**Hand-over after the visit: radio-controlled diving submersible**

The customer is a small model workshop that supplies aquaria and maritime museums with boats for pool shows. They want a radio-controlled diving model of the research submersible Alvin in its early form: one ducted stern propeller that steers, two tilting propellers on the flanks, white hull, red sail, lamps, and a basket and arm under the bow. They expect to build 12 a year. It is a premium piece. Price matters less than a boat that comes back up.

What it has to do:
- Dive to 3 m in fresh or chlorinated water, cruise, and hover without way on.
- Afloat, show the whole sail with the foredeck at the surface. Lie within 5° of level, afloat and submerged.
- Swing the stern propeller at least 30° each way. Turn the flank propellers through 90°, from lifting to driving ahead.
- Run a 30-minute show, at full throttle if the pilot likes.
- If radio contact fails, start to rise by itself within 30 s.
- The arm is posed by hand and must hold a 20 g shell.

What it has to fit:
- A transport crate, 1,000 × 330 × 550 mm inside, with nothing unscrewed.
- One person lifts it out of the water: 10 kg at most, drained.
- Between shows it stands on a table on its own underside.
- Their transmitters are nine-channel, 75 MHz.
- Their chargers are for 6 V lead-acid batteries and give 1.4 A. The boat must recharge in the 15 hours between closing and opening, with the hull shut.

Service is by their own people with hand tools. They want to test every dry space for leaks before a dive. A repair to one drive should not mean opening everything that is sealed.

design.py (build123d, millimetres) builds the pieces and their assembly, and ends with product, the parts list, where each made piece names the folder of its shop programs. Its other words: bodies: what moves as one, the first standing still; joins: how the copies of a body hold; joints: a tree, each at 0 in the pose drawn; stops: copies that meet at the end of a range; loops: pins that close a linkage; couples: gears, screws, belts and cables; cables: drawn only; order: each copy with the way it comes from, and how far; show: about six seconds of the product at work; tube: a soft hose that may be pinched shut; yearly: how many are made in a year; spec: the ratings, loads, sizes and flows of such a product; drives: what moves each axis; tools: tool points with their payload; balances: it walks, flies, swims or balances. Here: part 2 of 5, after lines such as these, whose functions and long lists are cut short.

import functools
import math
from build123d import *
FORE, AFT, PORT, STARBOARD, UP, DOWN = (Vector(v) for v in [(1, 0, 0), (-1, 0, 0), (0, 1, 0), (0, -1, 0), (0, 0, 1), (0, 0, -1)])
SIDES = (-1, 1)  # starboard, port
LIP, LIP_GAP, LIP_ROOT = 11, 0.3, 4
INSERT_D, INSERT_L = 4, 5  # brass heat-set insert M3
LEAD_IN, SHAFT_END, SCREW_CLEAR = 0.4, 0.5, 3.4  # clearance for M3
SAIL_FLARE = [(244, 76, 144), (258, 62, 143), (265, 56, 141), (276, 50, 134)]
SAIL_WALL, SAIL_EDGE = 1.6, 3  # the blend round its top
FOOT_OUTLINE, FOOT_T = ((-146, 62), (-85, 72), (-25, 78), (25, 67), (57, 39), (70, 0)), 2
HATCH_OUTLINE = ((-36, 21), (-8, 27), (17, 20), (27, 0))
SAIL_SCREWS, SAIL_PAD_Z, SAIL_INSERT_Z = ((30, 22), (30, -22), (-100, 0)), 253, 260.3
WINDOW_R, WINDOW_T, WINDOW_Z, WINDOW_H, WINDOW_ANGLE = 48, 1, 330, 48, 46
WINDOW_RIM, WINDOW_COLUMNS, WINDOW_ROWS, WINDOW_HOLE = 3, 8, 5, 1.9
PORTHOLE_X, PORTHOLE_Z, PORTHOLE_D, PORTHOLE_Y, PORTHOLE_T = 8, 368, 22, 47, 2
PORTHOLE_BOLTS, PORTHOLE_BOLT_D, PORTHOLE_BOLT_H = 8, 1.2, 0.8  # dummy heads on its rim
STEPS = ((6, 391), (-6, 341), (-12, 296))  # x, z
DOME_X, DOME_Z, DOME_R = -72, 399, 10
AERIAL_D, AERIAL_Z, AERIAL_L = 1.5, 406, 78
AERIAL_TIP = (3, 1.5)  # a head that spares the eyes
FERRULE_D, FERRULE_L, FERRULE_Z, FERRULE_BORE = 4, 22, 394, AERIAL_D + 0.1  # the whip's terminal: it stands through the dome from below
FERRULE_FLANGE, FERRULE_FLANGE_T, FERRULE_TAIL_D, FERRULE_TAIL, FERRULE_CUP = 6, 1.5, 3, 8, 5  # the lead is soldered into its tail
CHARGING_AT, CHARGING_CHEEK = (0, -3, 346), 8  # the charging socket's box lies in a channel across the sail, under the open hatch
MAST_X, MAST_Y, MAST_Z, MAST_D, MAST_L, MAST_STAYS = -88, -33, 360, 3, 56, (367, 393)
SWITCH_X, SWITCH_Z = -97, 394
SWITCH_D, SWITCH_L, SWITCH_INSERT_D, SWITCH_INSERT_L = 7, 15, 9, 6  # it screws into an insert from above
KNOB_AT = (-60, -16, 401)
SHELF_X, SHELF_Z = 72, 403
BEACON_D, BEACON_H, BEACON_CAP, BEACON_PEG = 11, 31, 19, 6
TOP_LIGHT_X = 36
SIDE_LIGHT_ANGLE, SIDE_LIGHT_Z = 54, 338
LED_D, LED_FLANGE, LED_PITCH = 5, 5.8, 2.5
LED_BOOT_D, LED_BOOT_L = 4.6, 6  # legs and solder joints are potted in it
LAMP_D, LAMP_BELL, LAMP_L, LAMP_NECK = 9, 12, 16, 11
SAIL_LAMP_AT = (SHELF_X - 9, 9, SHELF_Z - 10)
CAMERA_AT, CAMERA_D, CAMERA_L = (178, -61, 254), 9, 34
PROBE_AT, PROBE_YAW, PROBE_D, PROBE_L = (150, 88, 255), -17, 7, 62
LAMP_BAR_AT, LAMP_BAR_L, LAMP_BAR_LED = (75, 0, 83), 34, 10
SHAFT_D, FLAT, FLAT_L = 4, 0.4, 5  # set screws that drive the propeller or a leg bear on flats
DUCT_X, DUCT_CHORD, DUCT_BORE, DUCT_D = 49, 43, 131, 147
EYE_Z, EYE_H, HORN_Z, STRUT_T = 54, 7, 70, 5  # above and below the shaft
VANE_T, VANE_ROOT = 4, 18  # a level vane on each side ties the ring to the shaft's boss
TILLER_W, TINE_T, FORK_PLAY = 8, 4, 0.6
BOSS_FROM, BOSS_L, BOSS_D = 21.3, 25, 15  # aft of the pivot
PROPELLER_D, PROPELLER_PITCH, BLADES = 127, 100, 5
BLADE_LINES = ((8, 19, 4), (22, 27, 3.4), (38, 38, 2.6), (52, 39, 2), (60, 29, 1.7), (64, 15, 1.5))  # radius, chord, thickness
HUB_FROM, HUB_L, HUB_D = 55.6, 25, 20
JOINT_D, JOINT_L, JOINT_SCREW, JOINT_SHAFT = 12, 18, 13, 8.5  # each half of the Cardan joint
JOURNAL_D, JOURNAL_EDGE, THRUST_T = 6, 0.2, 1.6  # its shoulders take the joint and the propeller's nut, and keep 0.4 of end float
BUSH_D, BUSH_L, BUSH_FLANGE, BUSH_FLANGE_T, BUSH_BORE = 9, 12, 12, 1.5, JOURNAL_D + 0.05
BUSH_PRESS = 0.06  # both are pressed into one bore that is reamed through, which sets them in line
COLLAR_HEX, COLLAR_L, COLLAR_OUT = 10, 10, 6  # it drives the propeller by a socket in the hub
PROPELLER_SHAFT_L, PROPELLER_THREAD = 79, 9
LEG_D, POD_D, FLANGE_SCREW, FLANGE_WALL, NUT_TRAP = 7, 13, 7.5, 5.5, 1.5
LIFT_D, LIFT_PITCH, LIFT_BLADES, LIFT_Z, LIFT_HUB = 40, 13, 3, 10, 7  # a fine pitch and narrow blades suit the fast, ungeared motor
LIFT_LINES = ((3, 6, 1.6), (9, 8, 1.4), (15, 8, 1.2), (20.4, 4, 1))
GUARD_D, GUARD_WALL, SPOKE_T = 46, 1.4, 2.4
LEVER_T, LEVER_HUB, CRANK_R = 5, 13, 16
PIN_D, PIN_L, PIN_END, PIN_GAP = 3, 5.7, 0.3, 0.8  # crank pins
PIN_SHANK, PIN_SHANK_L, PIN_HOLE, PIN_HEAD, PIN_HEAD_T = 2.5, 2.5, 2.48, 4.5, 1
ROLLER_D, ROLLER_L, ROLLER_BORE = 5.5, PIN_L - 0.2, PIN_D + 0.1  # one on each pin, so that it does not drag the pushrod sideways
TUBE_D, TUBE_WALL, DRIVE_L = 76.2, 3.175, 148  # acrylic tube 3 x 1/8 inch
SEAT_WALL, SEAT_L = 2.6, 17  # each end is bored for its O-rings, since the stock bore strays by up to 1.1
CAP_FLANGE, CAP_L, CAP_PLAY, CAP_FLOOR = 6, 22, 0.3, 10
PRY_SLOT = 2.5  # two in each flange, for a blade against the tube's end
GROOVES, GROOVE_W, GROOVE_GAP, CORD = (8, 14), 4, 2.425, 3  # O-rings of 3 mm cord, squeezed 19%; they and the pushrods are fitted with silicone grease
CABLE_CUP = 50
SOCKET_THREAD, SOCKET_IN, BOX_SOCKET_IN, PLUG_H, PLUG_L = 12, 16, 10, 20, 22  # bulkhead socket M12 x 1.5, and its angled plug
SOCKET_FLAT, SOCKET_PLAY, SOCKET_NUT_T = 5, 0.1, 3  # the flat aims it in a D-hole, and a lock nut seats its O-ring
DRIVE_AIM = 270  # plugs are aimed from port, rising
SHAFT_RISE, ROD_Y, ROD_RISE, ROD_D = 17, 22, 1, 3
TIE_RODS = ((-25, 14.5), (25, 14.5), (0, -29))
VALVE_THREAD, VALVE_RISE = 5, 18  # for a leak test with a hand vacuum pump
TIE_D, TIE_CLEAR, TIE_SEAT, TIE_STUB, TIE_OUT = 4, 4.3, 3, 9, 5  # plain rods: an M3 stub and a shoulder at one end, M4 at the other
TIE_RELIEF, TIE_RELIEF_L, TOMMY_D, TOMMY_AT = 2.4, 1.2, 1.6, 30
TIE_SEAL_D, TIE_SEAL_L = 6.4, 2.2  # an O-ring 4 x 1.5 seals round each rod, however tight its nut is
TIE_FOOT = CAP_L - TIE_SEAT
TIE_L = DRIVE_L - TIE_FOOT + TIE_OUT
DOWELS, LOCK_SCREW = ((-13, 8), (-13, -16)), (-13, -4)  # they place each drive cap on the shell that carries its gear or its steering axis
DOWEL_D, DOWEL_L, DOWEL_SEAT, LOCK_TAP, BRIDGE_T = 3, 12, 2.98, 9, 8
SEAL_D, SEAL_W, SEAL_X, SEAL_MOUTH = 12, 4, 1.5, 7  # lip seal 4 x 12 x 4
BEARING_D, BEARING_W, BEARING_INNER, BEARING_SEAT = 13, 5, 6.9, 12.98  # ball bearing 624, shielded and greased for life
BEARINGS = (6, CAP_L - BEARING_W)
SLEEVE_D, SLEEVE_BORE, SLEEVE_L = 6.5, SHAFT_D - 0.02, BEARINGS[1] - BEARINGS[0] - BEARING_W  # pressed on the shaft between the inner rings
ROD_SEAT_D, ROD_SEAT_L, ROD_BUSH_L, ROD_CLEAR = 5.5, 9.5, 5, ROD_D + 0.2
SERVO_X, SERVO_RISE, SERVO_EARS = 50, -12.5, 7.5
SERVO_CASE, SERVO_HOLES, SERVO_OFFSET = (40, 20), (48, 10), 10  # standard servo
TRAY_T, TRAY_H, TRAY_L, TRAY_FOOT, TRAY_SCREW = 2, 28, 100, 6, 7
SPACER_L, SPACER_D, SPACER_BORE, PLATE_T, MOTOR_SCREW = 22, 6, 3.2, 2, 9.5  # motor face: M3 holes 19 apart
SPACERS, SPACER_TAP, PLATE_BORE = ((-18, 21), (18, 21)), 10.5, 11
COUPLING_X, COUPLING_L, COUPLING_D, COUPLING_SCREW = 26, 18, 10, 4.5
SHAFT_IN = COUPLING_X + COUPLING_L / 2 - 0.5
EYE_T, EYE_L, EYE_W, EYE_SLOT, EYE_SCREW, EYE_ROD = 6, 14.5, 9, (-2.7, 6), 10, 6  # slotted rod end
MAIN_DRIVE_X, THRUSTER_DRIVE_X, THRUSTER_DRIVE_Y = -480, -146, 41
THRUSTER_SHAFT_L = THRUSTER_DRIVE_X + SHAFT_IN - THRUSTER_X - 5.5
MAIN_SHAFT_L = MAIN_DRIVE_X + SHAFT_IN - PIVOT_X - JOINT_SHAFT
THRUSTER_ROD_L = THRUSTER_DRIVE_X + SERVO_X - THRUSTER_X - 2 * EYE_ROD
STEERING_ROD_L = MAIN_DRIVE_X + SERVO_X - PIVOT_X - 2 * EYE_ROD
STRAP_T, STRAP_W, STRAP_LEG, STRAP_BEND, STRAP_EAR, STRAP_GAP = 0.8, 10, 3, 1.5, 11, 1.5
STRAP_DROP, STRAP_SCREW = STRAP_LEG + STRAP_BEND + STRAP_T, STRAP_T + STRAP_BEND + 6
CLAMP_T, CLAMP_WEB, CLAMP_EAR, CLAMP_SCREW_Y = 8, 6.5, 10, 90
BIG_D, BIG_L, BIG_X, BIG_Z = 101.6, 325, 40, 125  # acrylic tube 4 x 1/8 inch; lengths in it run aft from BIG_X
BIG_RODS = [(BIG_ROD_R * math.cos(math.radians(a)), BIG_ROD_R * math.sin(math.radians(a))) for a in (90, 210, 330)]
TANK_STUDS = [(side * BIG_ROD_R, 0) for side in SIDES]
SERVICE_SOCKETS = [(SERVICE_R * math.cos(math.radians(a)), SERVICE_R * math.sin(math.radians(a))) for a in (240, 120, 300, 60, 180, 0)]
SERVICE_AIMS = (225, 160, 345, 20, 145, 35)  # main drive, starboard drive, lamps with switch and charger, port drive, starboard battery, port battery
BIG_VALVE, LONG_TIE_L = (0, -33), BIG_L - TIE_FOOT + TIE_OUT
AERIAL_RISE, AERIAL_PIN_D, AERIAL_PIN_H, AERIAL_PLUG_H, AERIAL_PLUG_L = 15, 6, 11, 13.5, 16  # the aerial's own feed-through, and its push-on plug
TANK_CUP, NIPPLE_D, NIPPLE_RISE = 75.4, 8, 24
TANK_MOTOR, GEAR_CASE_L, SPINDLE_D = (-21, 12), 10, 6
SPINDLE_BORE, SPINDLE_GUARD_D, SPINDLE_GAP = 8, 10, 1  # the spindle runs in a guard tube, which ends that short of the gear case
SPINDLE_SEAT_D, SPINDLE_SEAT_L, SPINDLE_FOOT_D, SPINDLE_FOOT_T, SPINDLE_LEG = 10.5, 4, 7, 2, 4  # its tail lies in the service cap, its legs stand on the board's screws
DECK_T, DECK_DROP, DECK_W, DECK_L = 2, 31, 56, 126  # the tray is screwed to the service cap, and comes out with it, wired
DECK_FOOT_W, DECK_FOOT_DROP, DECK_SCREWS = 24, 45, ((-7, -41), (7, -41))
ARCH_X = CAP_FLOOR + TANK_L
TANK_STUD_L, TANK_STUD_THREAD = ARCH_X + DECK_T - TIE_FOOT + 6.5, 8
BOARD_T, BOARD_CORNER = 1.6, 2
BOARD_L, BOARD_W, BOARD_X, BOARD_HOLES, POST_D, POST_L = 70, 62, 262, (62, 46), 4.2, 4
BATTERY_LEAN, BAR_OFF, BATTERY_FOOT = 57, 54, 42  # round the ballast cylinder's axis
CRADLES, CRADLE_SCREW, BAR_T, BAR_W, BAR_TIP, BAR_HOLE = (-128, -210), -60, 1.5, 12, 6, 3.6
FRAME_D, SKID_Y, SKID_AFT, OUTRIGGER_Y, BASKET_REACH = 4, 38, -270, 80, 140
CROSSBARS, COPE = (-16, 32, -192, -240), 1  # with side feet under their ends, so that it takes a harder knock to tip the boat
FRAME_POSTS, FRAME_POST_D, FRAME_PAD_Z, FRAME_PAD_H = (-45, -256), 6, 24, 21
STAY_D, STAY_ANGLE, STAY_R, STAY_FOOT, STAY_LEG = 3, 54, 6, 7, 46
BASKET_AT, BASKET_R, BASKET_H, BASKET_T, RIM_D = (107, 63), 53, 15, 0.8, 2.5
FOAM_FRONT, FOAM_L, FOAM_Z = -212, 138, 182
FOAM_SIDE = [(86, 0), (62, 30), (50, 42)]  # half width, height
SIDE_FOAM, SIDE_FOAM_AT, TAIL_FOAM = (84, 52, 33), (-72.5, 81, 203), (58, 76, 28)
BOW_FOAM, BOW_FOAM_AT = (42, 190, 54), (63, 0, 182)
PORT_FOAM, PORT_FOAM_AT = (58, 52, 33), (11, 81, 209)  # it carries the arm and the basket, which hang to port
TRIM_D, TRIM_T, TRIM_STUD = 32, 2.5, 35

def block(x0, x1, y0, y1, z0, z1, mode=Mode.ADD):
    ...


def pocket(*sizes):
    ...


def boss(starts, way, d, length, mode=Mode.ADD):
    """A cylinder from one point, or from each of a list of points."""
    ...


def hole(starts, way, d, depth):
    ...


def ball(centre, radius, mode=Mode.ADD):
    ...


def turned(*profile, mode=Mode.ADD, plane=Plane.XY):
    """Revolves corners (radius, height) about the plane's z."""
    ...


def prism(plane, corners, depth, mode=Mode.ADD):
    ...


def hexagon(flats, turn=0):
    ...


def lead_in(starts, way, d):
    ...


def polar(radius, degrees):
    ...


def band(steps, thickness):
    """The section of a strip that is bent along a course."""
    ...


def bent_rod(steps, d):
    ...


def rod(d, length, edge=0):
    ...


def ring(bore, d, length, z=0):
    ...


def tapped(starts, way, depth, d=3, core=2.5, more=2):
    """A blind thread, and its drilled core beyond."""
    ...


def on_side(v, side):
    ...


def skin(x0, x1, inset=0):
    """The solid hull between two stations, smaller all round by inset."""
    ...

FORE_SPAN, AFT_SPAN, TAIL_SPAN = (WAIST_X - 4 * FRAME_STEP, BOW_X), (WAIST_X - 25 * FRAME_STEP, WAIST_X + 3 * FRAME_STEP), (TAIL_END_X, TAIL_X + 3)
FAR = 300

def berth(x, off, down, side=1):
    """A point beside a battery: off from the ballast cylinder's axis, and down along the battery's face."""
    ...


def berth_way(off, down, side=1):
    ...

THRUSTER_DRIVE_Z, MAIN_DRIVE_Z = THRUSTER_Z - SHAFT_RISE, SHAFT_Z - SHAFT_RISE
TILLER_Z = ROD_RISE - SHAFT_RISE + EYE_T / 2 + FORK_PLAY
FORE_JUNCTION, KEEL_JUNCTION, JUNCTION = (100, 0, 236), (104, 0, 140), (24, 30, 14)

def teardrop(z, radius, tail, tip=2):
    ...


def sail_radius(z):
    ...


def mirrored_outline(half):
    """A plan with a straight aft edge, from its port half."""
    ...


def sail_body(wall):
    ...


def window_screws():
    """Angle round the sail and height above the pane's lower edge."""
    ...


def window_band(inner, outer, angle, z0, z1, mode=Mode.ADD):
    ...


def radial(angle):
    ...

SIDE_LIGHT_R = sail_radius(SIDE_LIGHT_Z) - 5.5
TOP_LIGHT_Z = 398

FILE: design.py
def make_sail():
    with BuildPart() as ribs:
        boss([(x, y, 240) for x, y in SAIL_SCREWS], UP, 9, 32)
        block(SAIL_SCREWS[2][0] - 1.5, SAIL_SCREWS[2][0] + 1.5, -40, 40, 240, 270)
        for x, y in SAIL_SCREWS[:2]:
            block(x, 70, y - 1.5, y + 1.5, 240, 270)
        window_band(WINDOW_R - 5.5, 60, WINDOW_ANGLE + 3, WINDOW_Z - 3, WINDOW_Z + WINDOW_H + 3)
        block(SWITCH_X - 7, SWITCH_X + 7, -30, 30, SWITCH_Z - SWITCH_INSERT_L - 1.5, 420)
        boss((DOME_X, 0, FERRULE_Z), UP, 8, 20)
        x, y, z = CHARGING_AT
        inner = JUNCTION[0] / 2 + LIP_GAP
        block(x - inner, x + inner, y - JUNCTION[1] / 2, y + JUNCTION[1] / 2, z - SAIL_WALL, z)
        for way in SIDES:
            block(x + way * inner, x + way * (inner + SAIL_WALL), -FAR, FAR, z - SAIL_WALL, z + CHARGING_CHEEK)
        boss((*KNOB_AT[:2], KNOB_AT[2] - 5), UP, 7, 20)
        boss((TOP_LIGHT_X, 0, TOP_LIGHT_Z + 1), UP, 9, 20)
        for side in SIDES:
            boss((PORTHOLE_X, side * (PORTHOLE_Y - 6), PORTHOLE_Z), PORT * side, PORTHOLE_D + 3, 20)
            boss(radial(side * SIDE_LIGHT_ANGLE) * (SIDE_LIGHT_R + 1) + UP * SIDE_LIGHT_Z, radial(side * SIDE_LIGHT_ANGLE), 8, 12)
    with BuildPart() as room:
        add(sail_body(SAIL_WALL))
        add(ribs.part, mode=Mode.SUBTRACT)
    with BuildPart() as foot:
        extrude(Pos(0, 0, 238) * mirrored_outline(FOOT_OUTLINE), 40, dir=UP)
        add(skin(*FORE_SPAN, -FOOT_T), mode=Mode.INTERSECT)
    with BuildPart() as sail:
        add(sail_body(0))
        add(Solid.make_loft([teardrop(z, radius, tail, 2 + (radius - 53) / 3 * (radius > 53) - (radius < 53)) for z, radius, tail in SAIL_FLARE]))
        add(foot.part)
        with BuildPart():
            window_band(40, WINDOW_R, WINDOW_ANGLE + 1, WINDOW_Z - 1, WINDOW_Z + WINDOW_H + 1)
            ball((DOME_X, 0, DOME_Z), DOME_R)
            boss((SWITCH_X, 0, SWITCH_Z - 6), UP, 14, 6)
            boss(KNOB_AT, DOWN, 8, 4)
            for z in MAST_STAYS:
                boss((MAST_X, MAST_Y, z), PORT, 3.2, 18)
                boss((MAST_X, MAST_Y, z - 2), UP, 6, 4)
            # the shelf for the beacon and the two lamps
            block(40, SHELF_X + 9, -15, 15, SHELF_Z - 3, SHELF_Z)
            prism(Plane.XZ.offset(-1.5), [(42, SHELF_Z - 20), (SHELF_X - 12, SHELF_Z - 2), (42, SHELF_Z - 2)], 3)
            boss((SHELF_X, 0, SHELF_Z - 1), UP, 13, 6)
            for side in SIDES:
                block(SHELF_X - 15, SHELF_X - 7, side * 12, side * 15, SHELF_Z - 1, SHELF_Z + 18)
                ball((SHELF_X + 4, side * 14, SHELF_Z + 1), 3.5)
                boss(on_side(SAIL_LAMP_AT, side) + FORE * 4, FORE, LAMP_D + 3.4, 7)
                block(SAIL_LAMP_AT[0] + 4, SAIL_LAMP_AT[0] + 11, side * 6.5, side * 11.5, SAIL_LAMP_AT[2] + 5, SHELF_Z - 1)
                hole(on_side(SAIL_LAMP_AT, side), FORE, LAMP_D + 0.2, 14)
                boss((PORTHOLE_X, side * 36, PORTHOLE_Z), PORT * side, PORTHOLE_D + 4, PORTHOLE_Y - 35.5)
                heads = [polar(PORTHOLE_D / 2 + 1.1, 360 * (k + 0.5) / PORTHOLE_BOLTS) for k in range(PORTHOLE_BOLTS)]
                boss([(PORTHOLE_X + x, side * PORTHOLE_Y, PORTHOLE_Z + z) for x, z in heads], PORT * side, PORTHOLE_BOLT_D, 0.5 + PORTHOLE_BOLT_H)
                for x, z in STEPS:
                    block(x - 11, x + 11, side * 34, side * (sail_radius(z) + 5), z - 1, z + 1)
        add(room.part, mode=Mode.SUBTRACT)
        add(skin(*FORE_SPAN), mode=Mode.SUBTRACT)
        with BuildPart(mode=Mode.SUBTRACT):
            extrude(Pos(0, 0, 396) * mirrored_outline(HATCH_OUTLINE), 12, dir=UP)
            window_band(WINDOW_R, 56, WINDOW_ANGLE + 0.4, WINDOW_Z - 0.3, WINDOW_Z + WINDOW_H + 0.3)
            window_band(38, 57, WINDOW_ANGLE - 7, WINDOW_Z + 2 * WINDOW_RIM, WINDOW_Z + WINDOW_H - 2 * WINDOW_RIM)
            for angle, z in window_screws():
                boss(radial(angle) * (WINDOW_R + 1) + UP * (WINDOW_Z + z), -radial(angle), 1.2, 7)
            boss([(x, y, 240) for x, y in SAIL_SCREWS], UP, INSERT_D, 29)
            boss((DOME_X, 0, FERRULE_Z), UP, FERRULE_D + 0.25, FERRULE_L)
            boss((MAST_X, MAST_Y, MAST_Z), UP, MAST_D + 0.15, MAST_L)
            boss((SWITCH_X, 0, SWITCH_Z), DOWN, SWITCH_D + 0.4, 10)
            boss((SWITCH_X, 0, SWITCH_Z), DOWN, SWITCH_INSERT_D, SWITCH_INSERT_L)
            boss((SWITCH_X, 0, SWITCH_Z), UP, 14.5, 12)
            boss((*KNOB_AT[:2], KNOB_AT[2] - 8), UP, 3.15, 12)
            boss(KNOB_AT, UP, 8.4, 5)
            boss((TOP_LIGHT_X, 0, TOP_LIGHT_Z - 1), UP, LED_D + 0.2, 12)
            boss((SHELF_X, 0, SHELF_Z), UP, 6.15, 8)
            boss([(38, side * SAIL_LAMP_AT[1], SAIL_LAMP_AT[2]) for side in SIDES], FORE, 3.5, 10)
            for side in SIDES:
                boss((PORTHOLE_X, side * 34, PORTHOLE_Z), PORT * side, PORTHOLE_D - 4, 20)
                boss((PORTHOLE_X, side * (PORTHOLE_Y - PORTHOLE_T), PORTHOLE_Z), PORT * side, PORTHOLE_D + 0.3, 10)
                boss(radial(side * SIDE_LIGHT_ANGLE) * SIDE_LIGHT_R + UP * SIDE_LIGHT_Z, radial(side * SIDE_LIGHT_ANGLE), LED_D + 0.2, 12)
    return sail.part


def make_window():
    with BuildPart() as pane:
        window_band(WINDOW_R, WINDOW_R + WINDOW_T, WINDOW_ANGLE, 0, WINDOW_H)
        for angle, z in window_screws():
            hole(radial(angle) * (WINDOW_R - 1) + UP * z, radial(angle), WINDOW_HOLE, 4)
    return pane.part


def make_porthole():
    with BuildPart() as pane:
        boss((0, 0, 0), UP, PORTHOLE_D, PORTHOLE_T)
    return pane.part


# ---- Fittings on the sail and deck ----
BEACON_PROFILE = [(0, -5), (BEACON_PEG / 2 - 0.4, -5), (BEACON_PEG / 2, -4.6), (BEACON_PEG / 2, 0), (BEACON_D / 2, 0), (BEACON_D / 2, BEACON_H), (BEACON_CAP / 2, BEACON_H), (BEACON_CAP / 2, BEACON_H + 2.5), (BEACON_CAP / 2 - 1.5, BEACON_H + 4), (0, BEACON_H + 4)]
KNOB_PROFILE = [(0, -5), (1.2, -5), (1.5, -4.7), (1.5, 0), (3.5, 0), (3.5, 3), (2.5, 4), (0, 4)]
LAMP_PROFILE = [(LAMP_D / 2 - 0.4, 0), (LAMP_D / 2, 0.4), (LAMP_D / 2, LAMP_NECK), (LAMP_BELL / 2, LAMP_NECK + 2), (LAMP_BELL / 2, LAMP_L)]
LAMP_SEAT, LAMP_SEAT_D, LAMP_BORE, LAMP_MOUTH = 6, 5.9, 5.2, 9
PROBE_WALL = 0.5


def make_beacon():
    with BuildPart() as beacon:
        turned(*BEACON_PROFILE)
    return beacon.part


def make_sail_knob():
    with BuildPart() as knob:
        turned(*KNOB_PROFILE)
    return knob.part


def make_aerial():
    with BuildPart() as aerial:
        boss((0, 0, 0), UP, AERIAL_D, AERIAL_L)
        boss((0, 0, AERIAL_L), DOWN, *AERIAL_TIP)
    return aerial.part


FERRULE_END, FERRULE_SEAT = -FERRULE_FLANGE_T - FERRULE_TAIL, AERIAL_Z - FERRULE_Z
FERRULE_TOP = [(FERRULE_D / 2 - LEAD_IN, FERRULE_L), (FERRULE_D / 2, FERRULE_L - LEAD_IN), (FERRULE_D / 2, 0), (FERRULE_FLANGE / 2, 0)]
FERRULE_UNDER = [(FERRULE_TAIL_D / 2 - 0.2, FERRULE_END), (FERRULE_TAIL_D / 2, FERRULE_END + 0.2), (FERRULE_TAIL_D / 2, -FERRULE_FLANGE_T), (FERRULE_FLANGE / 2, -FERRULE_FLANGE_T)]


def make_aerial_ferrule():
    """The whip's bare foot and the lead are soldered into it, and the boot is shrunk on, before it goes up through the dome."""
    with BuildPart() as ferrule:
        turned((0, FERRULE_L), *FERRULE_TOP, *FERRULE_UNDER[::-1], (0, FERRULE_END))
        hole((0, 0, FERRULE_SEAT), UP, FERRULE_BORE, FERRULE_L)
        hole((0, 0, FERRULE_END), UP, FERRULE_BORE, FERRULE_CUP)
    return ferrule.part


def make_mast():
    return rod(MAST_D, MAST_L)


def make_lamp_housing():
    with BuildPart() as housing:
        turned(*LAMP_PROFILE, (LAMP_MOUTH / 2, LAMP_L), (LAMP_BORE / 2, LAMP_L - (LAMP_MOUTH - LAMP_BORE) / 2), (LAMP_BORE / 2, LAMP_SEAT), (LAMP_SEAT_D / 2, LAMP_SEAT), (LAMP_SEAT_D / 2, 0))
    return housing.part


def make_deck_lamp():
    with BuildPart() as lamp:
        boss((-8, 0, 0), FORE, 15, 18)
        fillet(lamp.edges().filter_by(GeomType.CIRCLE).sort_by(Axis.X)[0], 5)
        chamfer(lamp.edges().filter_by(GeomType.CIRCLE).sort_by(Axis.X)[-1], 1)
        boss((0, 0, -5), DOWN, 9, 4)
        boss((0, 0, -5), DOWN, 5, 12)
        with Locations((1, -11, 0), (1, 11, 0)):
            Torus(5, 0.9)  # its two handles
        hole((10, 0, 0), AFT, LAMP_SEAT_D + 0.1, 7)
        hole((10, 0, 0), AFT, LED_BOOT_D + 0.4, 16)
        hole((0, 0, 0), DOWN, 2.5, 20)
        pocket(-6, 0, -1.2, 1.2, -5, 0)  # the leads are folded back along the boot to the stem
    return lamp.part


def make_bow_camera():
    with BuildPart() as camera:
        boss((0, -CAMERA_L / 2, 0), PORT, CAMERA_D, CAMERA_L)
        fillet(camera.edges().filter_by(GeomType.CIRCLE), 1.5)
        boss([(0, y, 0) for y in (-4, 8)], PORT, CAMERA_D + 0.8, 2)
        block(-3.5, 3.5, -11, 11, -CAMERA_D / 2 - 0.5, -2)
        hole((-6, -11, 0), FORE, LED_D + 0.2, 12)
        hole((-6, -11, 0), FORE, LAMP_SEAT_D + 0.1, 4)
    return camera.part


def make_bow_probe():
    return ring(PROBE_D - 2 * PROBE_WALL, PROBE_D, PROBE_L)


def make_lamp_bar():
    with BuildPart() as lamps:
        block(-6, 13, -LAMP_BAR_L / 2, LAMP_BAR_L / 2, -5, 5)
        fillet(lamps.edges().filter_by(Axis.X), 2.5)
        hole([(13, side * LAMP_BAR_LED, 0) for side in SIDES], AFT, LAMP_SEAT_D + 0.1, 7)
        hole([(13, side * LAMP_BAR_LED, 0) for side in SIDES], AFT, LED_BOOT_D + 0.4, 17)
        hole([(-2.5, side * LAMP_BAR_LED, 0) for side in SIDES], UP, 2.5, 6)
    return lamps.part


# ---- Stern ----
BUSH_PROFILE = [(BUSH_FLANGE / 2, -BUSH_FLANGE_T), (BUSH_FLANGE / 2, 0), ((BUSH_D + BUSH_PRESS) / 2, 0), ((BUSH_D + BUSH_PRESS) / 2, BUSH_L - 1), (BUSH_D / 2 - 0.3, BUSH_L)]


def make_duct():
    """The duct, with the yoke that swings it and carries the propeller's shaft. Its origin is on the steering axis."""
    lip, tail, bore, outer = -DUCT_X, -DUCT_X - DUCT_CHORD, DUCT_BORE / 2, DUCT_D / 2
    with BuildPart() as duct:
        with BuildSketch():
            with BuildLine():
                Spline((tail, outer - 3.5), (lip - 22, outer - 0.6), (lip - 8, outer), (lip - 2, outer - 0.8), (lip, outer - 3), (lip - 3, bore + 2), (lip - 13, bore), tangents=[(1, 0.16), (-1, 0)])
                Polyline((lip - 13, bore), (lip - 28, bore), (tail, outer - 5.3), (tail, outer - 3.5))
            make_face()
        revolve(axis=Axis.X)
        with BuildSketch(Plane.XY.offset(-EYE_Z - EYE_H)):
            with Locations((-BOSS_FROM - 11, 0)):
                Ellipse(8, STRUT_T / 2)
        extrude(amount=2 * (EYE_Z + EYE_H))
        for way in SIDES:
            strut = [(0, EYE_Z), (0, EYE_Z + EYE_H), (-8, EYE_Z + EYE_H), (lip - 1, outer - 2.2), (lip - 7, outer - 2.2), (lip - 7, bore + 1), (lip, bore - 2.5), (-20, EYE_Z + 1)]
            prism(Plane.XZ.offset(-STRUT_T / 2), [(x, way * z) for x, z in strut], STRUT_T)
            boss((0, 0, way * EYE_Z), UP * way, 10, EYE_H)
            vane = [(-BOSS_FROM - 4, 0), (lip + 5, bore - 2), (lip - 1, outer - 2.2), (lip - 8, outer - 2.2), (lip - 8, bore - 1), (-BOSS_FROM - 4 - VANE_ROOT, 0)]
            prism(Plane.XY.offset(-VANE_T / 2), [(x, way * y) for x, y in vane], VANE_T)
        boss((-BOSS_FROM, 0, 0), AFT, BOSS_D, BOSS_L)
        for side, z in [(-1, TILLER_Z), (1, TILLER_Z), (1, TILLER_Z - EYE_T - 2 * FORK_PLAY - TINE_T)]:  # the tiller, forked for the pushrod to port
            with BuildSketch(Plane.XY.offset(z)):
                SlotCenterPoint(((-BOSS_FROM - 8) / 2, side * ROD_Y / 2), (0, side * ROD_Y), TILLER_W)
            extrude(amount=TINE_T)
        hole((0, 0, 0), AFT, BUSH_D, DUCT_X)
        lead_in([(-BOSS_FROM, 0, 0)], AFT, BUSH_D)
        lead_in([(-BOSS_FROM - BOSS_L, 0, 0)], FORE, BUSH_D)
        hole((0, 0, -FAR), UP, INSERT_D, 2 * FAR)
        hole((0, ROD_Y, 0), DOWN, PIN_D + 0.1, 30)
    return duct.part


def blades(lines, pitch, count, d, z):
    """Right-handed blades about z, lofted through lens-shaped sections that twist to an even pitch."""
    with BuildPart() as blade:
        for radius, chord, thickness in lines:
            rise = math.degrees(math.atan(pitch / (2 * math.pi * radius)))
            with BuildSketch(Plane((radius, 0, z), x_dir=(0, *polar(1, rise)), z_dir=FORE)):
                with BuildLine():
                    edge = thickness * 0.28
                    top = ThreePointArc((-chord / 2, edge), (0, thickness / 2), (chord / 2, edge))
                    under = ThreePointArc((chord / 2, -edge), (0, -thickness / 2), (-chord / 2, -edge))
                    Line(top @ 1, under @ 0)
                    Line(under @ 1, top @ 0)
                make_face()
        loft()
        boss((0, 0, z - d), UP, d, 2 * d, Mode.INTERSECT)
    with PolarLocations(0, count):
        add(blade.part)


def make_propeller():
    with BuildPart() as propeller:
        turned((0, 0), (HUB_D / 2 - 2, 0), (HUB_D / 2, 2), (HUB_D / 2, HUB_L - 3), (HUB_D / 2 - 4, HUB_L), (0, HUB_L))
        blades(BLADE_LINES, PROPELLER_PITCH, BLADES, PROPELLER_D, HUB_L / 2)
        hole((0, 0, 0), UP, SHAFT_D + 0.2, HUB_L)
        prism(Plane.XY, hexagon(COLLAR_HEX + 0.2, 30), COLLAR_L - COLLAR_OUT, Mode.SUBTRACT)
    return propeller.part


PROPELLER_FLATS = [(JOINT_SCREW - JOINT_SHAFT, 1), (HUB_FROM - COLLAR_OUT / 2 - JOINT_SHAFT, 1)]  # along the shaft, and the side
MAIN_FLATS = [(SHAFT_IN - COUPLING_X - COUPLING_SCREW, 1), (MAIN_SHAFT_L - JOINT_SCREW + JOINT_SHAFT, -1)]
JOURNAL = (JOINT_L - JOINT_SHAFT, HUB_FROM - COLLAR_OUT - JOINT_SHAFT)


def flats(places):
    for z, side in places:
        pocket(side * (SHAFT_D / 2 - FLAT), side * SHAFT_D, -SHAFT_D, SHAFT_D, z - FLAT_L / 2, z + FLAT_L / 2)


def make_propeller_shaft():
    with BuildPart() as shaft:
        add(rod(SHAFT_D, PROPELLER_SHAFT_L, SHAFT_END))
        with Locations((0, 0, JOURNAL[0])):
            add(rod(JOURNAL_D, JOURNAL[1] - JOURNAL[0], JOURNAL_EDGE))
        flats(PROPELLER_FLATS)
    return shaft.part


def make_shaft_bush():
    """It runs in water."""
    with BuildPart() as bush:
        turned(*BUSH_PROFILE, (BUSH_BORE / 2, BUSH_L), (BUSH_BORE / 2, -BUSH_FLANGE_T))
    return bush.part


def sleeve(d, length, bores, screws):
    with BuildPart() as piece:
        add(rod(d, length, LEAD_IN))
        hole((0, 0, 0), UP, bores[0], length / 2)
        hole((0, 0, 0), UP, bores[1], length)
        lead_in([(0, 0, 0)], UP, bores[0])
        lead_in([(0, 0, length)], DOWN, bores[1])
        hole([(0, 0, z) for z in screws], FORE, 3, d)
    return piece.part


COUPLING_SCREWS = (COUPLING_SCREW, COUPLING_L - COUPLING_SCREW)
SLIP = 0.03  # a reamed bore over a ground shaft


def make_collar():
    with BuildPart() as collar:
        prism(Plane.XY, hexagon(COLLAR_HEX), COLLAR_L)
        hole((0, 0, 0), UP, SHAFT_D + SLIP, COLLAR_L)
        lead_in([(0, 0, 0)], UP, SHAFT_D + SLIP)
        lead_in([(0, 0, COLLAR_L)], DOWN, SHAFT_D + SLIP)
        hole((0, 0, COLLAR_OUT / 2), PORT, 3, COLLAR_HEX)
    return collar.part


# ---- Thrusters ----
def make_lift_propeller():
    with BuildPart() as propeller:
        boss((0, 0, 0), UP, 8, LIFT_HUB)
        blades(LIFT_LINES, LIFT_PITCH, LIFT_BLADES, LIFT_D, LIFT_HUB / 2)
        hole((0, 0, 0), UP, 3.2, LIFT_HUB)
    return propeller.part


def make_thruster_guard():
    with BuildPart() as guard:
        add(ring(GUARD_D - 2 * GUARD_WALL, GUARD_D, 4.5, LIFT_Z + 1))
        boss((0, 0, 5.5), UP, POD_D + 4, 3.5)
        for angle in (60, 180, 300):
            side_view = [(POD_D / 2, 5.5), (GUARD_D / 2 - 3, 5.5), (GUARD_D / 2 - 0.2, 8), (GUARD_D / 2 - 0.2, LIFT_Z + 2), (GUARD_D / 2 - GUARD_WALL + 0.1, LIFT_Z + 2), (GUARD_D / 2 - GUARD_WALL + 0.1, 10.5), (GUARD_D / 2 - 3, 8.8), (POD_D / 2, 8.8)]
            prism(Plane(Vector(), x_dir=radial(angle), z_dir=radial(angle - 90)).offset(-SPOKE_T / 2), side_view, SPOKE_T)
        hole((0, 0, 0), UP, POD_D + 0.15, 10)
    return guard.part


def lever_outline():
    with BuildSketch() as outline:
        Circle(LEVER_HUB / 2)
        SlotCenterPoint((CRANK_R / 2, 0), (CRANK_R, 0), 7)
        fillet([v for v in outline.vertices() if abs(v.Y) > 2 and 0 < v.X < LEVER_HUB / 2], 2.5)
    return outline.sketch


def make_tilt_lever():
    with BuildPart() as lever:
        extrude(lever_outline(), LEVER_T / 2, both=True)
        hole((0, 0, -LEVER_T), UP, LEG_D + SLIP, 2 * LEVER_T)
        hole((CRANK_R, 0, -LEVER_T), UP, PIN_HOLE, 2 * LEVER_T)
        lead_in([(0, 0, LEVER_T / 2)], DOWN, LEG_D + SLIP)
        lead_in([(0, 0, -LEVER_T / 2)], UP, LEG_D + SLIP)
        hole((0, 0, 0), PORT, 3, LEVER_HUB)
    return lever.part


PIN_PROFILE = [(PIN_SHANK / 2 - PIN_END, -PIN_SHANK_L), (PIN_SHANK / 2, PIN_END - PIN_SHANK_L), (PIN_SHANK / 2, 0), (PIN_D / 2, 0), (PIN_D / 2, PIN_L), (PIN_HEAD / 2, PIN_L), (PIN_HEAD / 2, PIN_L + PIN_HEAD_T)]


def make_crank_pin():
    """Its knurled shank is pressed in up to the shoulder; its head keeps the roller on."""
    with BuildPart() as pin:
        turned((0, -PIN_SHANK_L), *PIN_PROFILE, (0, PIN_L + PIN_HEAD_T))
    return pin.part


def make_roller():
    return ring(ROLLER_BORE, ROLLER_D, ROLLER_L)


# ---- Drive cylinders ----
def cap_profile(tube_d):
    """The outside of an end cap, from its wet face: a flange, and a spigot with two O-ring grooves."""
    flange, spigot, root = tube_d / 2 - 0.1, (tube_d - CAP_PLAY) / 2 - SEAT_WALL, groove_root(tube_d) / 2
    grooves = [corner for z in GROOVES for corner in [(spigot, z), (root, z), (root, z + GROOVE_W), (spigot, z + GROOVE_W)]]
    return [(flange - 1, 0), (flange, 1), (flange, CAP_FLANGE), (spigot, CAP_FLANGE), *grooves, (spigot, CAP_L - 1.5), (spigot - 0.8, CAP_L)]


def groove_root(tube_d):
    return tube_d - 2 * SEAT_WALL - 2 * GROOVE_GAP


def pry_floor(tube_d):
    return tube_d / 2 - SEAT_WALL + 0.2


def groove_places(length):
    middles = [z + GROOVE_W / 2 for z in GROOVES]
    return middles + [length - z for z in middles]


def cap_blank(tube_d, cup=0):
    inside = [(cup / 2, CAP_L), (cup / 2, CAP_FLOOR), (0, CAP_FLOOR)] if cup else [(0, CAP_L)]
    turned((0, 0), *cap_profile(tube_d), *inside)
    for side in SIDES:
        pocket(side * pry_floor(tube_d), side * tube_d, -tube_d, tube_d, CAP_FLANGE - PRY_SLOT, CAP_FLANGE)


def on_face(points, z=0):
    return [(x, y, z) for x, y in points]


TRAY_HOLES = [(0, SERVO_RISE + way * TRAY_SCREW) for way in SIDES]
TIE_TAP, TRAY_TAP, TIE_SEAT_D = TIE_STUB + 1.5, 8, TIE_D + 0.1


def tie_rod_seats(points):
    hole(on_face(points, CAP_L), DOWN, TIE_SEAT_D, TIE_SEAT)
    tapped(on_face(points, TIE_FOOT), DOWN, TIE_TAP)


def tie_rod_glands(points):
    hole(on_face(points), UP, TIE_CLEAR, CAP_L)
    hole(on_face(points), UP, TIE_SEAL_D, TIE_SEAL_L)
    lead_in(on_face(points), UP, TIE_SEAL_D)
    lead_in(on_face(points, CAP_L), DOWN, TIE_CLEAR)


def socket_hole(at, aim):
    """A D-hole, with its flat away from the plug's cable."""
    with BuildSketch() as outline:
        Circle(SOCKET_THREAD / 2 + SOCKET_PLAY)
        with Locations((-SOCKET_FLAT - SOCKET_PLAY, 0)):
            Rectangle(SOCKET_THREAD, SOCKET_THREAD, align=(Align.MAX, Align.CENTER), mode=Mode.SUBTRACT)
        fillet(outline.vertices().group_by(Axis.X)[0], 2.2)
    return outline.sketch.moved(Location(at, aim))


def drive_cap(side):
    """With its pushrod on that side. Seal and bearings go in from the dry face."""
    seat, shaft, dowels = [(side * ROD_Y, ROD_RISE, 0)], [(0, SHAFT_RISE, CAP_L)], [(side * y, z, 0) for y, z in DOWELS]
    with BuildPart() as cap:
        cap_blank(TUBE_D)
        hole(shaft, DOWN, SEAL_MOUTH, CAP_L)
        hole(shaft, DOWN, SEAL_D, CAP_L - SEAL_X)
        hole(shaft, DOWN, BEARING_SEAT, CAP_L - BEARINGS[0])
        hole(seat, UP, ROD_CLEAR, CAP_L)
        hole(seat, UP, ROD_SEAT_D, ROD_SEAT_L)
        hole(dowels, UP, DOWEL_SEAT, DOWEL_L / 2 + 1)
        lead_in(shaft, DOWN, BEARING_SEAT)
        lead_in(seat, UP, ROD_SEAT_D)
        lead_in(dowels, UP, DOWEL_SEAT)
        tapped((side * LOCK_SCREW[0], LOCK_SCREW[1], 0), UP, LOCK_TAP)
        tie_rod_seats(TIE_RODS)
        tapped(on_face(SPACERS, CAP_L), DOWN, SPACER_TAP)
        tapped(on_face(TRAY_HOLES, CAP_L), DOWN, TRAY_TAP)
    return cap.part


def make_drive_cap():
    return drive_cap(1)


def make_starboard_drive_cap():
    return drive_cap(-1)


def make_cable_cap():
    socket = socket_hole((0, 0), DRIVE_AIM)
    with BuildPart() as cap:
        cap_blank(TUBE_D, CABLE_CUP)
        extrude(socket, CAP_FLOOR, dir=UP, mode=Mode.SUBTRACT)
        hole((0, VALVE_RISE, 0), UP, VALVE_THREAD, CAP_FLOOR)
        tie_rod_glands(TIE_RODS)
    return cap.part


TUBE_LEAD_IN = (0.8, 1.5)

def dry_tube(d, length):
    bore, seat, (wide, deep) = d / 2 - TUBE_WALL, d / 2 - SEAT_WALL, TUBE_LEAD_IN
    end = [(bore, SEAT_L + deep), (seat, SEAT_L), (seat, deep), (seat + wide, 0), (d / 2, 0)]
    with BuildPart() as tube:
        turned(*end, *[(r, length - z) for r, z in end[::-1]])
    return tube.part


def make_drive_tube():
    return dry_tube(TUBE_D, DRIVE_L - 2 * CAP_FLANGE)


def tie_rod(length):
    """It is screwed down on its shoulder, at z = 0, by a pin through its cross hole."""
    with BuildPart() as piece:
        turned((0, -TIE_STUB), (1.15, -TIE_STUB), (1.5, 0.35 - TIE_STUB), (1.5, -TIE_RELIEF_L), (TIE_RELIEF / 2, -TIE_RELIEF_L), (TIE_RELIEF / 2, 0),
               (TIE_D / 2, 0), (TIE_D / 2, length - SHAFT_END), (TIE_D / 2 - SHAFT_END, length), (0, length))
        hole((TIE_D, 0, length - TOMMY_AT), AFT, TOMMY_D, 2 * TIE_D)
    return piece.part


def make_tie_rod():
    return tie_rod(TIE_L)


def make_shaft_sleeve():
    return ring(SLEEVE_BORE, SLEEVE_D, SLEEVE_L)


def make_thruster_shaft():
    return rod(SHAFT_D, THRUSTER_SHAFT_L, SHAFT_END)


def make_main_shaft():
    with BuildPart() as shaft:
        add(rod(SHAFT_D, MAIN_SHAFT_L, SHAFT_END))
        flats(MAIN_FLATS)
    return shaft.part


def make_main_coupling():
    return sleeve(COUPLING_D, COUPLING_L, (SHAFT_D + SLIP, SHAFT_D + SLIP), COUPLING_SCREWS)


def make_thruster_pushrod():
    return rod(ROD_D, THRUSTER_ROD_L, SHAFT_END)


def make_steering_pushrod():
    return rod(ROD_D, STEERING_ROD_L, SHAFT_END)


ROD_BUSH_PROFILE = [(4, -1.5), (4, 0), (ROD_SEAT_D / 2 + 0.04, 0), (ROD_SEAT_D / 2 + 0.04, ROD_BUSH_L - 0.5), (ROD_SEAT_D / 2 - 0.2, ROD_BUSH_L)]
ROD_BUSH_BORE = ROD_D + 0.06


def make_rod_bush():
    """Its seat is knurled, to hold in acetal."""
    with BuildPart() as bush:
        turned(*ROD_BUSH_PROFILE, (ROD_BUSH_BORE / 2, ROD_BUSH_L), (ROD_BUSH_BORE / 2, -1.5))
    return bush.part


EYE_HEAD, EYE_SLOT_W, EYE_BORE, EYE_BORE_L = 9.2, ROLLER_D + 0.1, ROD_D + 0.05, EYE_L - EYE_ROD + 1
EYE_LOW, EYE_HIGH = (end + way * (EYE_SLOT_W / 2 + 1.5) for end, way in zip(EYE_SLOT, SIDES))  # the ends of its head, across the rod


def rod_end_outline():
    low, high, head, neck = EYE_LOW, EYE_HIGH, EYE_HEAD / 2, EYE_W / 2
    with BuildSketch() as outline:
        Polygon((-head, low), (3.4, low), (7, -neck), (EYE_L, -neck), (EYE_L, neck), (7.6, neck), (3.8, high), (-head, high), align=None)
        fillet([v for v in outline.vertices() if 6 < v.X < 8], 3.5)
        fillet([v for v in outline.vertices() if v.X < 4], 2.5)
        fillet([v for v in outline.vertices() if v.X > EYE_L - 0.1], 1.5)
    return outline.sketch


def rod_end_slot():
    with BuildSketch() as slot:
        with Locations((0, sum(EYE_SLOT) / 2)):
            SlotCenterToCenter(EYE_SLOT[1] - EYE_SLOT[0], EYE_SLOT_W, rotation=90)
    return slot.sketch


def make_rod_end():
    """A crank pin's roller runs in its slot, so that the pushrod slides straight through its seal."""
    with BuildPart() as end:
        extrude(rod_end_outline(), EYE_T / 2, both=True)
        extrude(rod_end_slot(), EYE_T, both=True, mode=Mode.SUBTRACT)
        hole((EYE_L, 0, 0), AFT, EYE_BORE, EYE_BORE_L)
        hole((EYE_SCREW, 0, 0), STARBOARD, 3, EYE_W)
    return end.part


def make_motor_spacer():
    return ring(SPACER_BORE, SPACER_D, SPACER_L)


def make_motor_plate():
    """One carries the motor; a second, under the spacers, keeps the bearings in the cap."""
    with BuildPart() as plate:
        with BuildSketch():
            SlotCenterPoint((0, SPACERS[1][1]), SPACERS[1], 8.4)
            with Locations((0, SHAFT_RISE)):
                RectangleRounded(30, 19, 6)
            with Locations(*SPACERS, *[(side * MOTOR_SCREW, SHAFT_RISE) for side in SIDES]):
                Circle(1.65, mode=Mode.SUBTRACT)
            with Locations((0, SHAFT_RISE)):
                Circle(PLATE_BORE / 2, mode=Mode.SUBTRACT)
        extrude(amount=PLATE_T)
    return plate.part


TRAY_WINDOW_X = SERVO_X + SERVO_OFFSET - CAP_L
SERVO_SCREWS = [(TRAY_WINDOW_X + i * SERVO_HOLES[0] / 2, j * SERVO_HOLES[1] / 2) for i in SIDES for j in SIDES]
TRAY_WINDOW = (SERVO_CASE[0] + 0.6, SERVO_CASE[1] + 0.6)


def make_servo_tray():
    """Its foot lies on the cap at x = 0; the servo's ears bear on the plate's inner side."""
    with BuildPart() as tray:
        section = band([TRAY_FOOT + SERVO_EARS - TRAY_T, (-90, 1.5 * TRAY_T), TRAY_L - 2 * TRAY_T], TRAY_T)
        extrude(Pos(TRAY_T / 2, -TRAY_FOOT) * Rot(0, 0, 90) * section, TRAY_H / 2, both=True)
        hole([(-1, 0, way * TRAY_SCREW) for way in SIDES], FORE, SCREW_CLEAR, 4)
        hole([(x, 0, z) for x, z in SERVO_SCREWS], PORT, SCREW_CLEAR, 20)
        pocket(TRAY_WINDOW_X - TRAY_WINDOW[0] / 2, TRAY_WINDOW_X + TRAY_WINDOW[0] / 2, 0, 20, -TRAY_WINDOW[1] / 2, TRAY_WINDOW[1] / 2)
    return tray.part


def strap_course(tube_d):
    ear = (90, STRAP_BEND + STRAP_T / 2)
    return [STRAP_EAR, ear, STRAP_LEG, (-180, (tube_d + STRAP_T) / 2), STRAP_LEG, ear, STRAP_EAR]


def strap_start(tube_d):
    return -tube_d / 2 - STRAP_T - STRAP_BEND - STRAP_EAR, STRAP_T / 2 - STRAP_DROP


def strap(tube_d):
    """A band over a cylinder whose axis is z."""
    with BuildPart() as piece:
        extrude(Pos(*strap_start(tube_d)) * band(strap_course(tube_d), STRAP_T), STRAP_W / 2, both=True)
        hole([(side * (tube_d / 2 + STRAP_SCREW), 0, 0) for side in SIDES], STARBOARD, SCREW_CLEAR, 10)
    return piece.part


def make_drive_strap():
    return strap(TUBE_D)


def make_ballast_strap():
    return strap(BIG_D)


def clamp_outline():
    with BuildSketch() as outline:
        with Locations([(side * THRUSTER_DRIVE_Y, 0) for side in SIDES]):
            Circle(TUBE_D / 2 + CLAMP_WEB)
        Rectangle(2 * CLAMP_SCREW_Y + 12, 2 * CLAMP_EAR)
        Rectangle(2 * THRUSTER_DRIVE_Y, TUBE_D + 2 * CLAMP_WEB - 2)
        Rectangle(FAR, FAR, align=(Align.CENTER, Align.MIN), mode=Mode.SUBTRACT)
        Rectangle(30, 28, mode=Mode.SUBTRACT)
        with Locations([(side * THRUSTER_DRIVE_Y, 0) for side in SIDES]):
            Circle(TUBE_D / 2, mode=Mode.SUBTRACT)
        with Locations((0, BIG_Z - THRUSTER_DRIVE_Z)):
            Circle(BIG_D / 2 + 1.7, mode=Mode.SUBTRACT)
    return outline.sketch


def make_twin_clamp():
    """Holds both thruster cylinders up against a saddle under the deck."""
    with BuildPart() as clamp:
        extrude(clamp_outline(), CLAMP_T / 2, both=True)
        hole([(side * CLAMP_SCREW_Y, 0, 0) for side in SIDES], STARBOARD, SCREW_CLEAR, CLAMP_EAR)
    return clamp.part


# ---- Ballast cylinder ----
NIPPLE_HOLE, NIPPLE_SEAL_D, NIPPLE_SEAL_L = NIPPLE_D + 0.2, 11.2, 2.7  # O-ring 8 x 2


def make_tank_cap():
    with BuildPart() as cap:
        cap_blank(BIG_D, TANK_CUP)
        hole((0, NIPPLE_RISE, 0), UP, NIPPLE_HOLE, CAP_FLOOR)
        hole((0, NIPPLE_RISE, CAP_FLOOR), DOWN, NIPPLE_SEAL_D, NIPPLE_SEAL_L)
        lead_in([(0, NIPPLE_RISE, CAP_FLOOR)], DOWN, NIPPLE_SEAL_D)
        tie_rod_seats(BIG_RODS + TANK_STUDS)
    return cap.part


def make_service_cap():
    sockets = [socket_hole(at, aim) for at, aim in zip(SERVICE_SOCKETS, SERVICE_AIMS)]
    with BuildPart() as cap:
        cap_blank(BIG_D, TANK_CUP)
        for socket in sockets:
            extrude(socket, CAP_FLOOR, dir=UP, mode=Mode.SUBTRACT)
        hole(on_face([BIG_VALVE, (0, AERIAL_RISE)]), UP, VALVE_THREAD, CAP_FLOOR)
        hole((0, 0, CAP_FLOOR), DOWN, SPINDLE_SEAT_D, SPINDLE_SEAT_L)
        lead_in([(0, 0, CAP_FLOOR)], DOWN, SPINDLE_SEAT_D)
        tie_rod_glands(BIG_RODS)
        tapped(on_face(DECK_SCREWS, CAP_L), DOWN, TRAY_TAP)
    return cap.part


def make_ballast_tube():
    return dry_tube(BIG_D, BIG_L - 2 * CAP_FLANGE)


def make_long_tie_rod():
    return tie_rod(LONG_TIE_L)


def make_tank_stud():
    return tie_rod(TANK_STUD_L)


def make_tank_plate():
    """Clamps the tank into its cap, and steadies the tie rods."""
    with BuildPart() as plate:
        with BuildSketch():
            Circle(BIG_D / 2 - TUBE_WALL - 0.8)
            Circle(21, mode=Mode.SUBTRACT)
            with Locations(TANK_MOTOR):
                Circle(16, mode=Mode.SUBTRACT)
            with Locations(BIG_RODS + TANK_STUDS):
                Circle(2.25, mode=Mode.SUBTRACT)
        extrude(amount=DECK_T)
    return plate.part


TRAY_X, DECK_NECK = BIG_L - CAP_L, 2 * DECK_T + 1.5
POSTS = [(BOARD_X + i * BOARD_HOLES[0] / 2, j * BOARD_HOLES[1] / 2) for i in SIDES for j in SIDES]


def make_tank_tray():
    """A deck for the electronics, along z; its foot lies on the service cap at z = 0."""
    with BuildPart() as tray:
        section = band([DECK_FOOT_DROP - DECK_DROP - DECK_T, (-90, 1.5 * DECK_T), DECK_L - 2 * DECK_T], DECK_T)
        extrude(Plane((0, -DECK_FOOT_DROP, DECK_T / 2), x_dir=PORT, z_dir=AFT) * section, DECK_FOOT_W / 2, both=True)
        block(-DECK_W / 2, DECK_W / 2, -DECK_DROP, DECK_T - DECK_DROP, DECK_NECK, DECK_L)
        hole(on_face(DECK_SCREWS), UP, SCREW_CLEAR, DECK_T)
        hole([(y, 0, TRAY_X - x) for x, y in POSTS], STARBOARD, POST_D, FAR)
        hole((0, 0, TRAY_X - RESERVE_LEADS), STARBOARD, 8, FAR)
    return tray.part


DECK_TOP = DECK_T - DECK_DROP
BOARD_TOP = DECK_TOP + POST_L + BOARD_T
SPINDLE_MOUTH, SPINDLE_TAIL = ARCH_X + GEAR_CASE_L + SPINDLE_GAP, BIG_L - CAP_FLOOR + SPINDLE_SEAT_L - SPINDLE_GAP


def make_spindle_guard():
    """It shuts in the tank's spindle over its whole stroke, and carries the tray's signal leads; z runs aft from the tank cap."""
    bore, outer, (x, span) = SPINDLE_BORE / 2, SPINDLE_GUARD_D / 2, POSTS[1]
    heel, sole = span - SPINDLE_FOOT_D / 2, BOARD_TOP + SPINDLE_FOOT_T
    with BuildPart() as guard:
        turned((0, SPINDLE_MOUTH), (outer, SPINDLE_MOUTH), (outer, SPINDLE_TAIL - LEAD_IN), (outer - LEAD_IN, SPINDLE_TAIL), (0, SPINDLE_TAIL))
        for side in SIDES:
            leg = [(heel, BOARD_TOP), (heel, BOARD_TOP + SPINDLE_LEG), (bore, 0), (0, -bore), (heel - 1.5 * SPINDLE_LEG, BOARD_TOP + SPINDLE_LEG), (heel - 1.5 * SPINDLE_LEG, BOARD_TOP)]
            prism(Plane.XY.offset(x - SPINDLE_LEG / 2), [(side * y, z) for y, z in leg], SPINDLE_LEG)
            block(side * (heel - 1), side * span, BOARD_TOP, sole, x - SPINDLE_FOOT_D / 2, x + SPINDLE_FOOT_D / 2)
            boss((side * span, BOARD_TOP, x), PORT, SPINDLE_FOOT_D, SPINDLE_FOOT_T)
            hole((side * span, BOARD_TOP, x), PORT, SCREW_CLEAR, SPINDLE_FOOT_T)
        hole((0, 0, SPINDLE_MOUTH), UP, SPINDLE_BORE, SPINDLE_TAIL)
        lead_in([(0, 0, SPINDLE_MOUTH)], UP, SPINDLE_BORE)
    return guard.part


def make_power_board():
    with BuildPart() as board:
        with BuildSketch():
            RectangleRounded(BOARD_L, BOARD_W, BOARD_CORNER)
            with GridLocations(*BOARD_HOLES, 2, 2):
                Circle(1.6, mode=Mode.SUBTRACT)
        extrude(amount=BOARD_T)
    return board.part


# ---- Batteries and foam ----
BAR_BEND, BAR_KNEE = 3, BATTERY_FOOT + 7
BAR_END = berth(0, BAR_OFF - BAR_T / 2, CRADLE_SCREW - BAR_TIP, -1) - UP * BIG_Z
BAR_LEG = BAR_KNEE - CRADLE_SCREW + BAR_TIP
BAR_COURSE = [BAR_LEG, (BATTERY_LEAN, BAR_BEND), 2 * (berth(0, BAR_OFF - BAR_T / 2, BAR_KNEE).Y - polar(BAR_BEND, BATTERY_LEAN)[1]), (BATTERY_LEAN, BAR_BEND), BAR_LEG]


def make_battery_bar():
    """A vee that presses both batteries into their cradle through foam pads; z is the ballast cylinder's axis."""
    with BuildPart() as piece:
        extrude(Pos(BAR_END.Y, BAR_END.Z) * Rot(0, 0, -BATTERY_LEAN) * band(BAR_COURSE, BAR_T), BAR_W / 2, both=True)
        for side in SIDES:
            screw, way = berth(0, BAR_OFF - 3, CRADLE_SCREW, side), berth_way(1, 0, side)
            hole((screw.Y, screw.Z - BIG_Z, 0), (way.Y, way.Z, 0), BAR_HOLE, 6)
    return piece.part


FOAM_SECTION = FOAM_SIDE + [(-y, z) for y, z in FOAM_SIDE[::-1]]


def make_foam_block():
    with BuildPart() as foam:
        prism(Plane.XY, FOAM_SECTION, FOAM_L)
    return foam.part


def slab(length, width, height):
    with BuildPart() as foam:
        block(-length / 2, length / 2, -width / 2, width / 2, 0, height)
    return foam.part


def make_side_foam():
    return slab(*SIDE_FOAM)


def make_tail_foam():
    return slab(*TAIL_FOAM)


def make_bow_foam():
    return slab(*BOW_FOAM)


def make_port_foam():
    return slab(*PORT_FOAM)


def make_trim_weight():
    return ring(SCREW_CLEAR, TRIM_D, TRIM_T)


# ---- Frame and basket ----
SHORT_SKID_L, LONG_SKID_L = CROSSBARS[1] + 5 - SKID_AFT, BASKET_REACH - SKID_AFT
OUTRIGGER_L, CROSSBAR_L = BASKET_REACH - CROSSBARS[0] + 5, 2 * OUTRIGGER_Y + 10
SIDE_FEET, SIDE_FOOT_L = [(CROSSBARS[1], -1), (CROSSBARS[2], -1), (CROSSBARS[2], 1)], CROSSBARS[1] - CROSSBARS[0] + 10  # the outrigger is the fourth
POST_PEG, POST_PEG_HOLE, POST_H, POST_TAP = 2, 2.1, FRAME_PAD_Z - FRAME_D, 11
POST_PROFILE = [(0, -3), (POST_PEG / 2 - 0.2, -3), (POST_PEG / 2, -2.8), (POST_PEG / 2, 0), (FRAME_POST_D / 2, 0), (FRAME_POST_D / 2, POST_H), (0, POST_H)]
STAY_COURSE = [STAY_FOOT, (STAY_ANGLE, STAY_R), STAY_LEG, (-2 * STAY_ANGLE, STAY_R), STAY_LEG, (STAY_ANGLE, STAY_R), STAY_FOOT]
STAY_HALF = STAY_FOOT + 2 * polar(STAY_R, STAY_ANGLE)[1] + polar(STAY_LEG, STAY_ANGLE)[0]
BASKET_FLAT = polar(BASKET_R, 30)[0]  # from the middle to the outside of a wall
BASKET_FLOOR = BASKET_FLAT - 2 * BASKET_T
BASKET_WALL_W = 2 * BASKET_FLOOR * math.tan(math.radians(30)) - 2
BASKET_SLOT = (BASKET_WALL_W - 8, 4, 9)  # length, height, height of its middle
RIM_FLAT, RIM_BEND = BASKET_FLAT - BASKET_T / 2, 5
RIM_SIDE = 2 * (RIM_FLAT - RIM_BEND) * math.tan(math.radians(30))
RIM_COURSE = [RIM_SIDE / 2 - 0.3, *[(60, RIM_BEND), RIM_SIDE] * 5, (60, RIM_BEND), RIM_SIDE / 2 - 0.3]


def skid(length):
    with BuildPart() as piece:
        boss((0, 0, 0), FORE, FRAME_D, length)
        hole([(x - SKID_AFT, 0, -FRAME_D) for x in FRAME_POSTS], UP, POST_PEG_HOLE, 2 * FRAME_D)
    return piece.part


def make_short_skid():
    return skid(SHORT_SKID_L)


def make_long_skid():
    return skid(LONG_SKID_L)


def make_outrigger():
    return rod(FRAME_D, OUTRIGGER_L)


def make_side_foot():
    return rod(FRAME_D, SIDE_FOOT_L)


COPES = [OUTRIGGER_Y + 5 - y for y in (OUTRIGGER_Y, SKID_Y, -SKID_Y, -OUTRIGGER_Y)]


def make_crossbar():
    """Coped where it crosses the skids, for the braze."""
    with BuildPart() as piece:
        boss((0, 0, 0), FORE, FRAME_D, CROSSBAR_L)
        hole([(x, -FRAME_D, FRAME_D - COPE) for x in COPES], PORT, FRAME_D, 2 * FRAME_D)
    return piece.part


def make_frame_post():
    with BuildPart() as post:
        turned(*POST_PROFILE)
        tapped((0, 0, POST_H), DOWN, POST_TAP)
    return post.part


def make_frame_stay():
    return bent_rod(STAY_COURSE, STAY_D)


def make_basket_rim():
    return bent_rod(RIM_COURSE, RIM_D)


def basket_floor():
    """Plate forward, an open grating aft."""
    with BuildSketch() as floor:
        RegularPolygon(BASKET_FLOOR, 6, major_radius=False)
        with BuildSketch(mode=Mode.SUBTRACT):
            RegularPolygon(BASKET_FLOOR - 4, 6, major_radius=False)
            with Locations((2, 0)):
                Rectangle(FAR, FAR, align=(Align.MIN, Align.CENTER), mode=Mode.SUBTRACT)
            with GridLocations(0, 14, 1, 5):
                Rectangle(FAR, 1.4, mode=Mode.SUBTRACT)
    return floor.sketch


def make_basket():
    length, height, middle = BASKET_SLOT
    with BuildPart() as wall:
        section = band([(90, 1.5 * BASKET_T), BASKET_H - 2 * BASKET_T], BASKET_T)
        extrude(Plane.XZ * Pos(BASKET_FLOOR, BASKET_T / 2) * section, BASKET_WALL_W / 2, both=True)
        with BuildSketch(Plane.YZ):
            with Locations((0, middle)):
                SlotOverall(length, height)
        extrude(amount=BASKET_R, mode=Mode.SUBTRACT)
    with BuildPart() as basket:
        extrude(basket_floor(), BASKET_T, dir=UP)
        with PolarLocations(0, 6, 30):
            add(wall.part)
    return basket.part


# ---- Manipulator: three friction pivots, posed by hand; each stops on a lug or bar in a notch ----
ELBOW_STOP, WRIST_STOP = (3, 9.2), (2.4, 6.6)  # the bar's diameter and radius
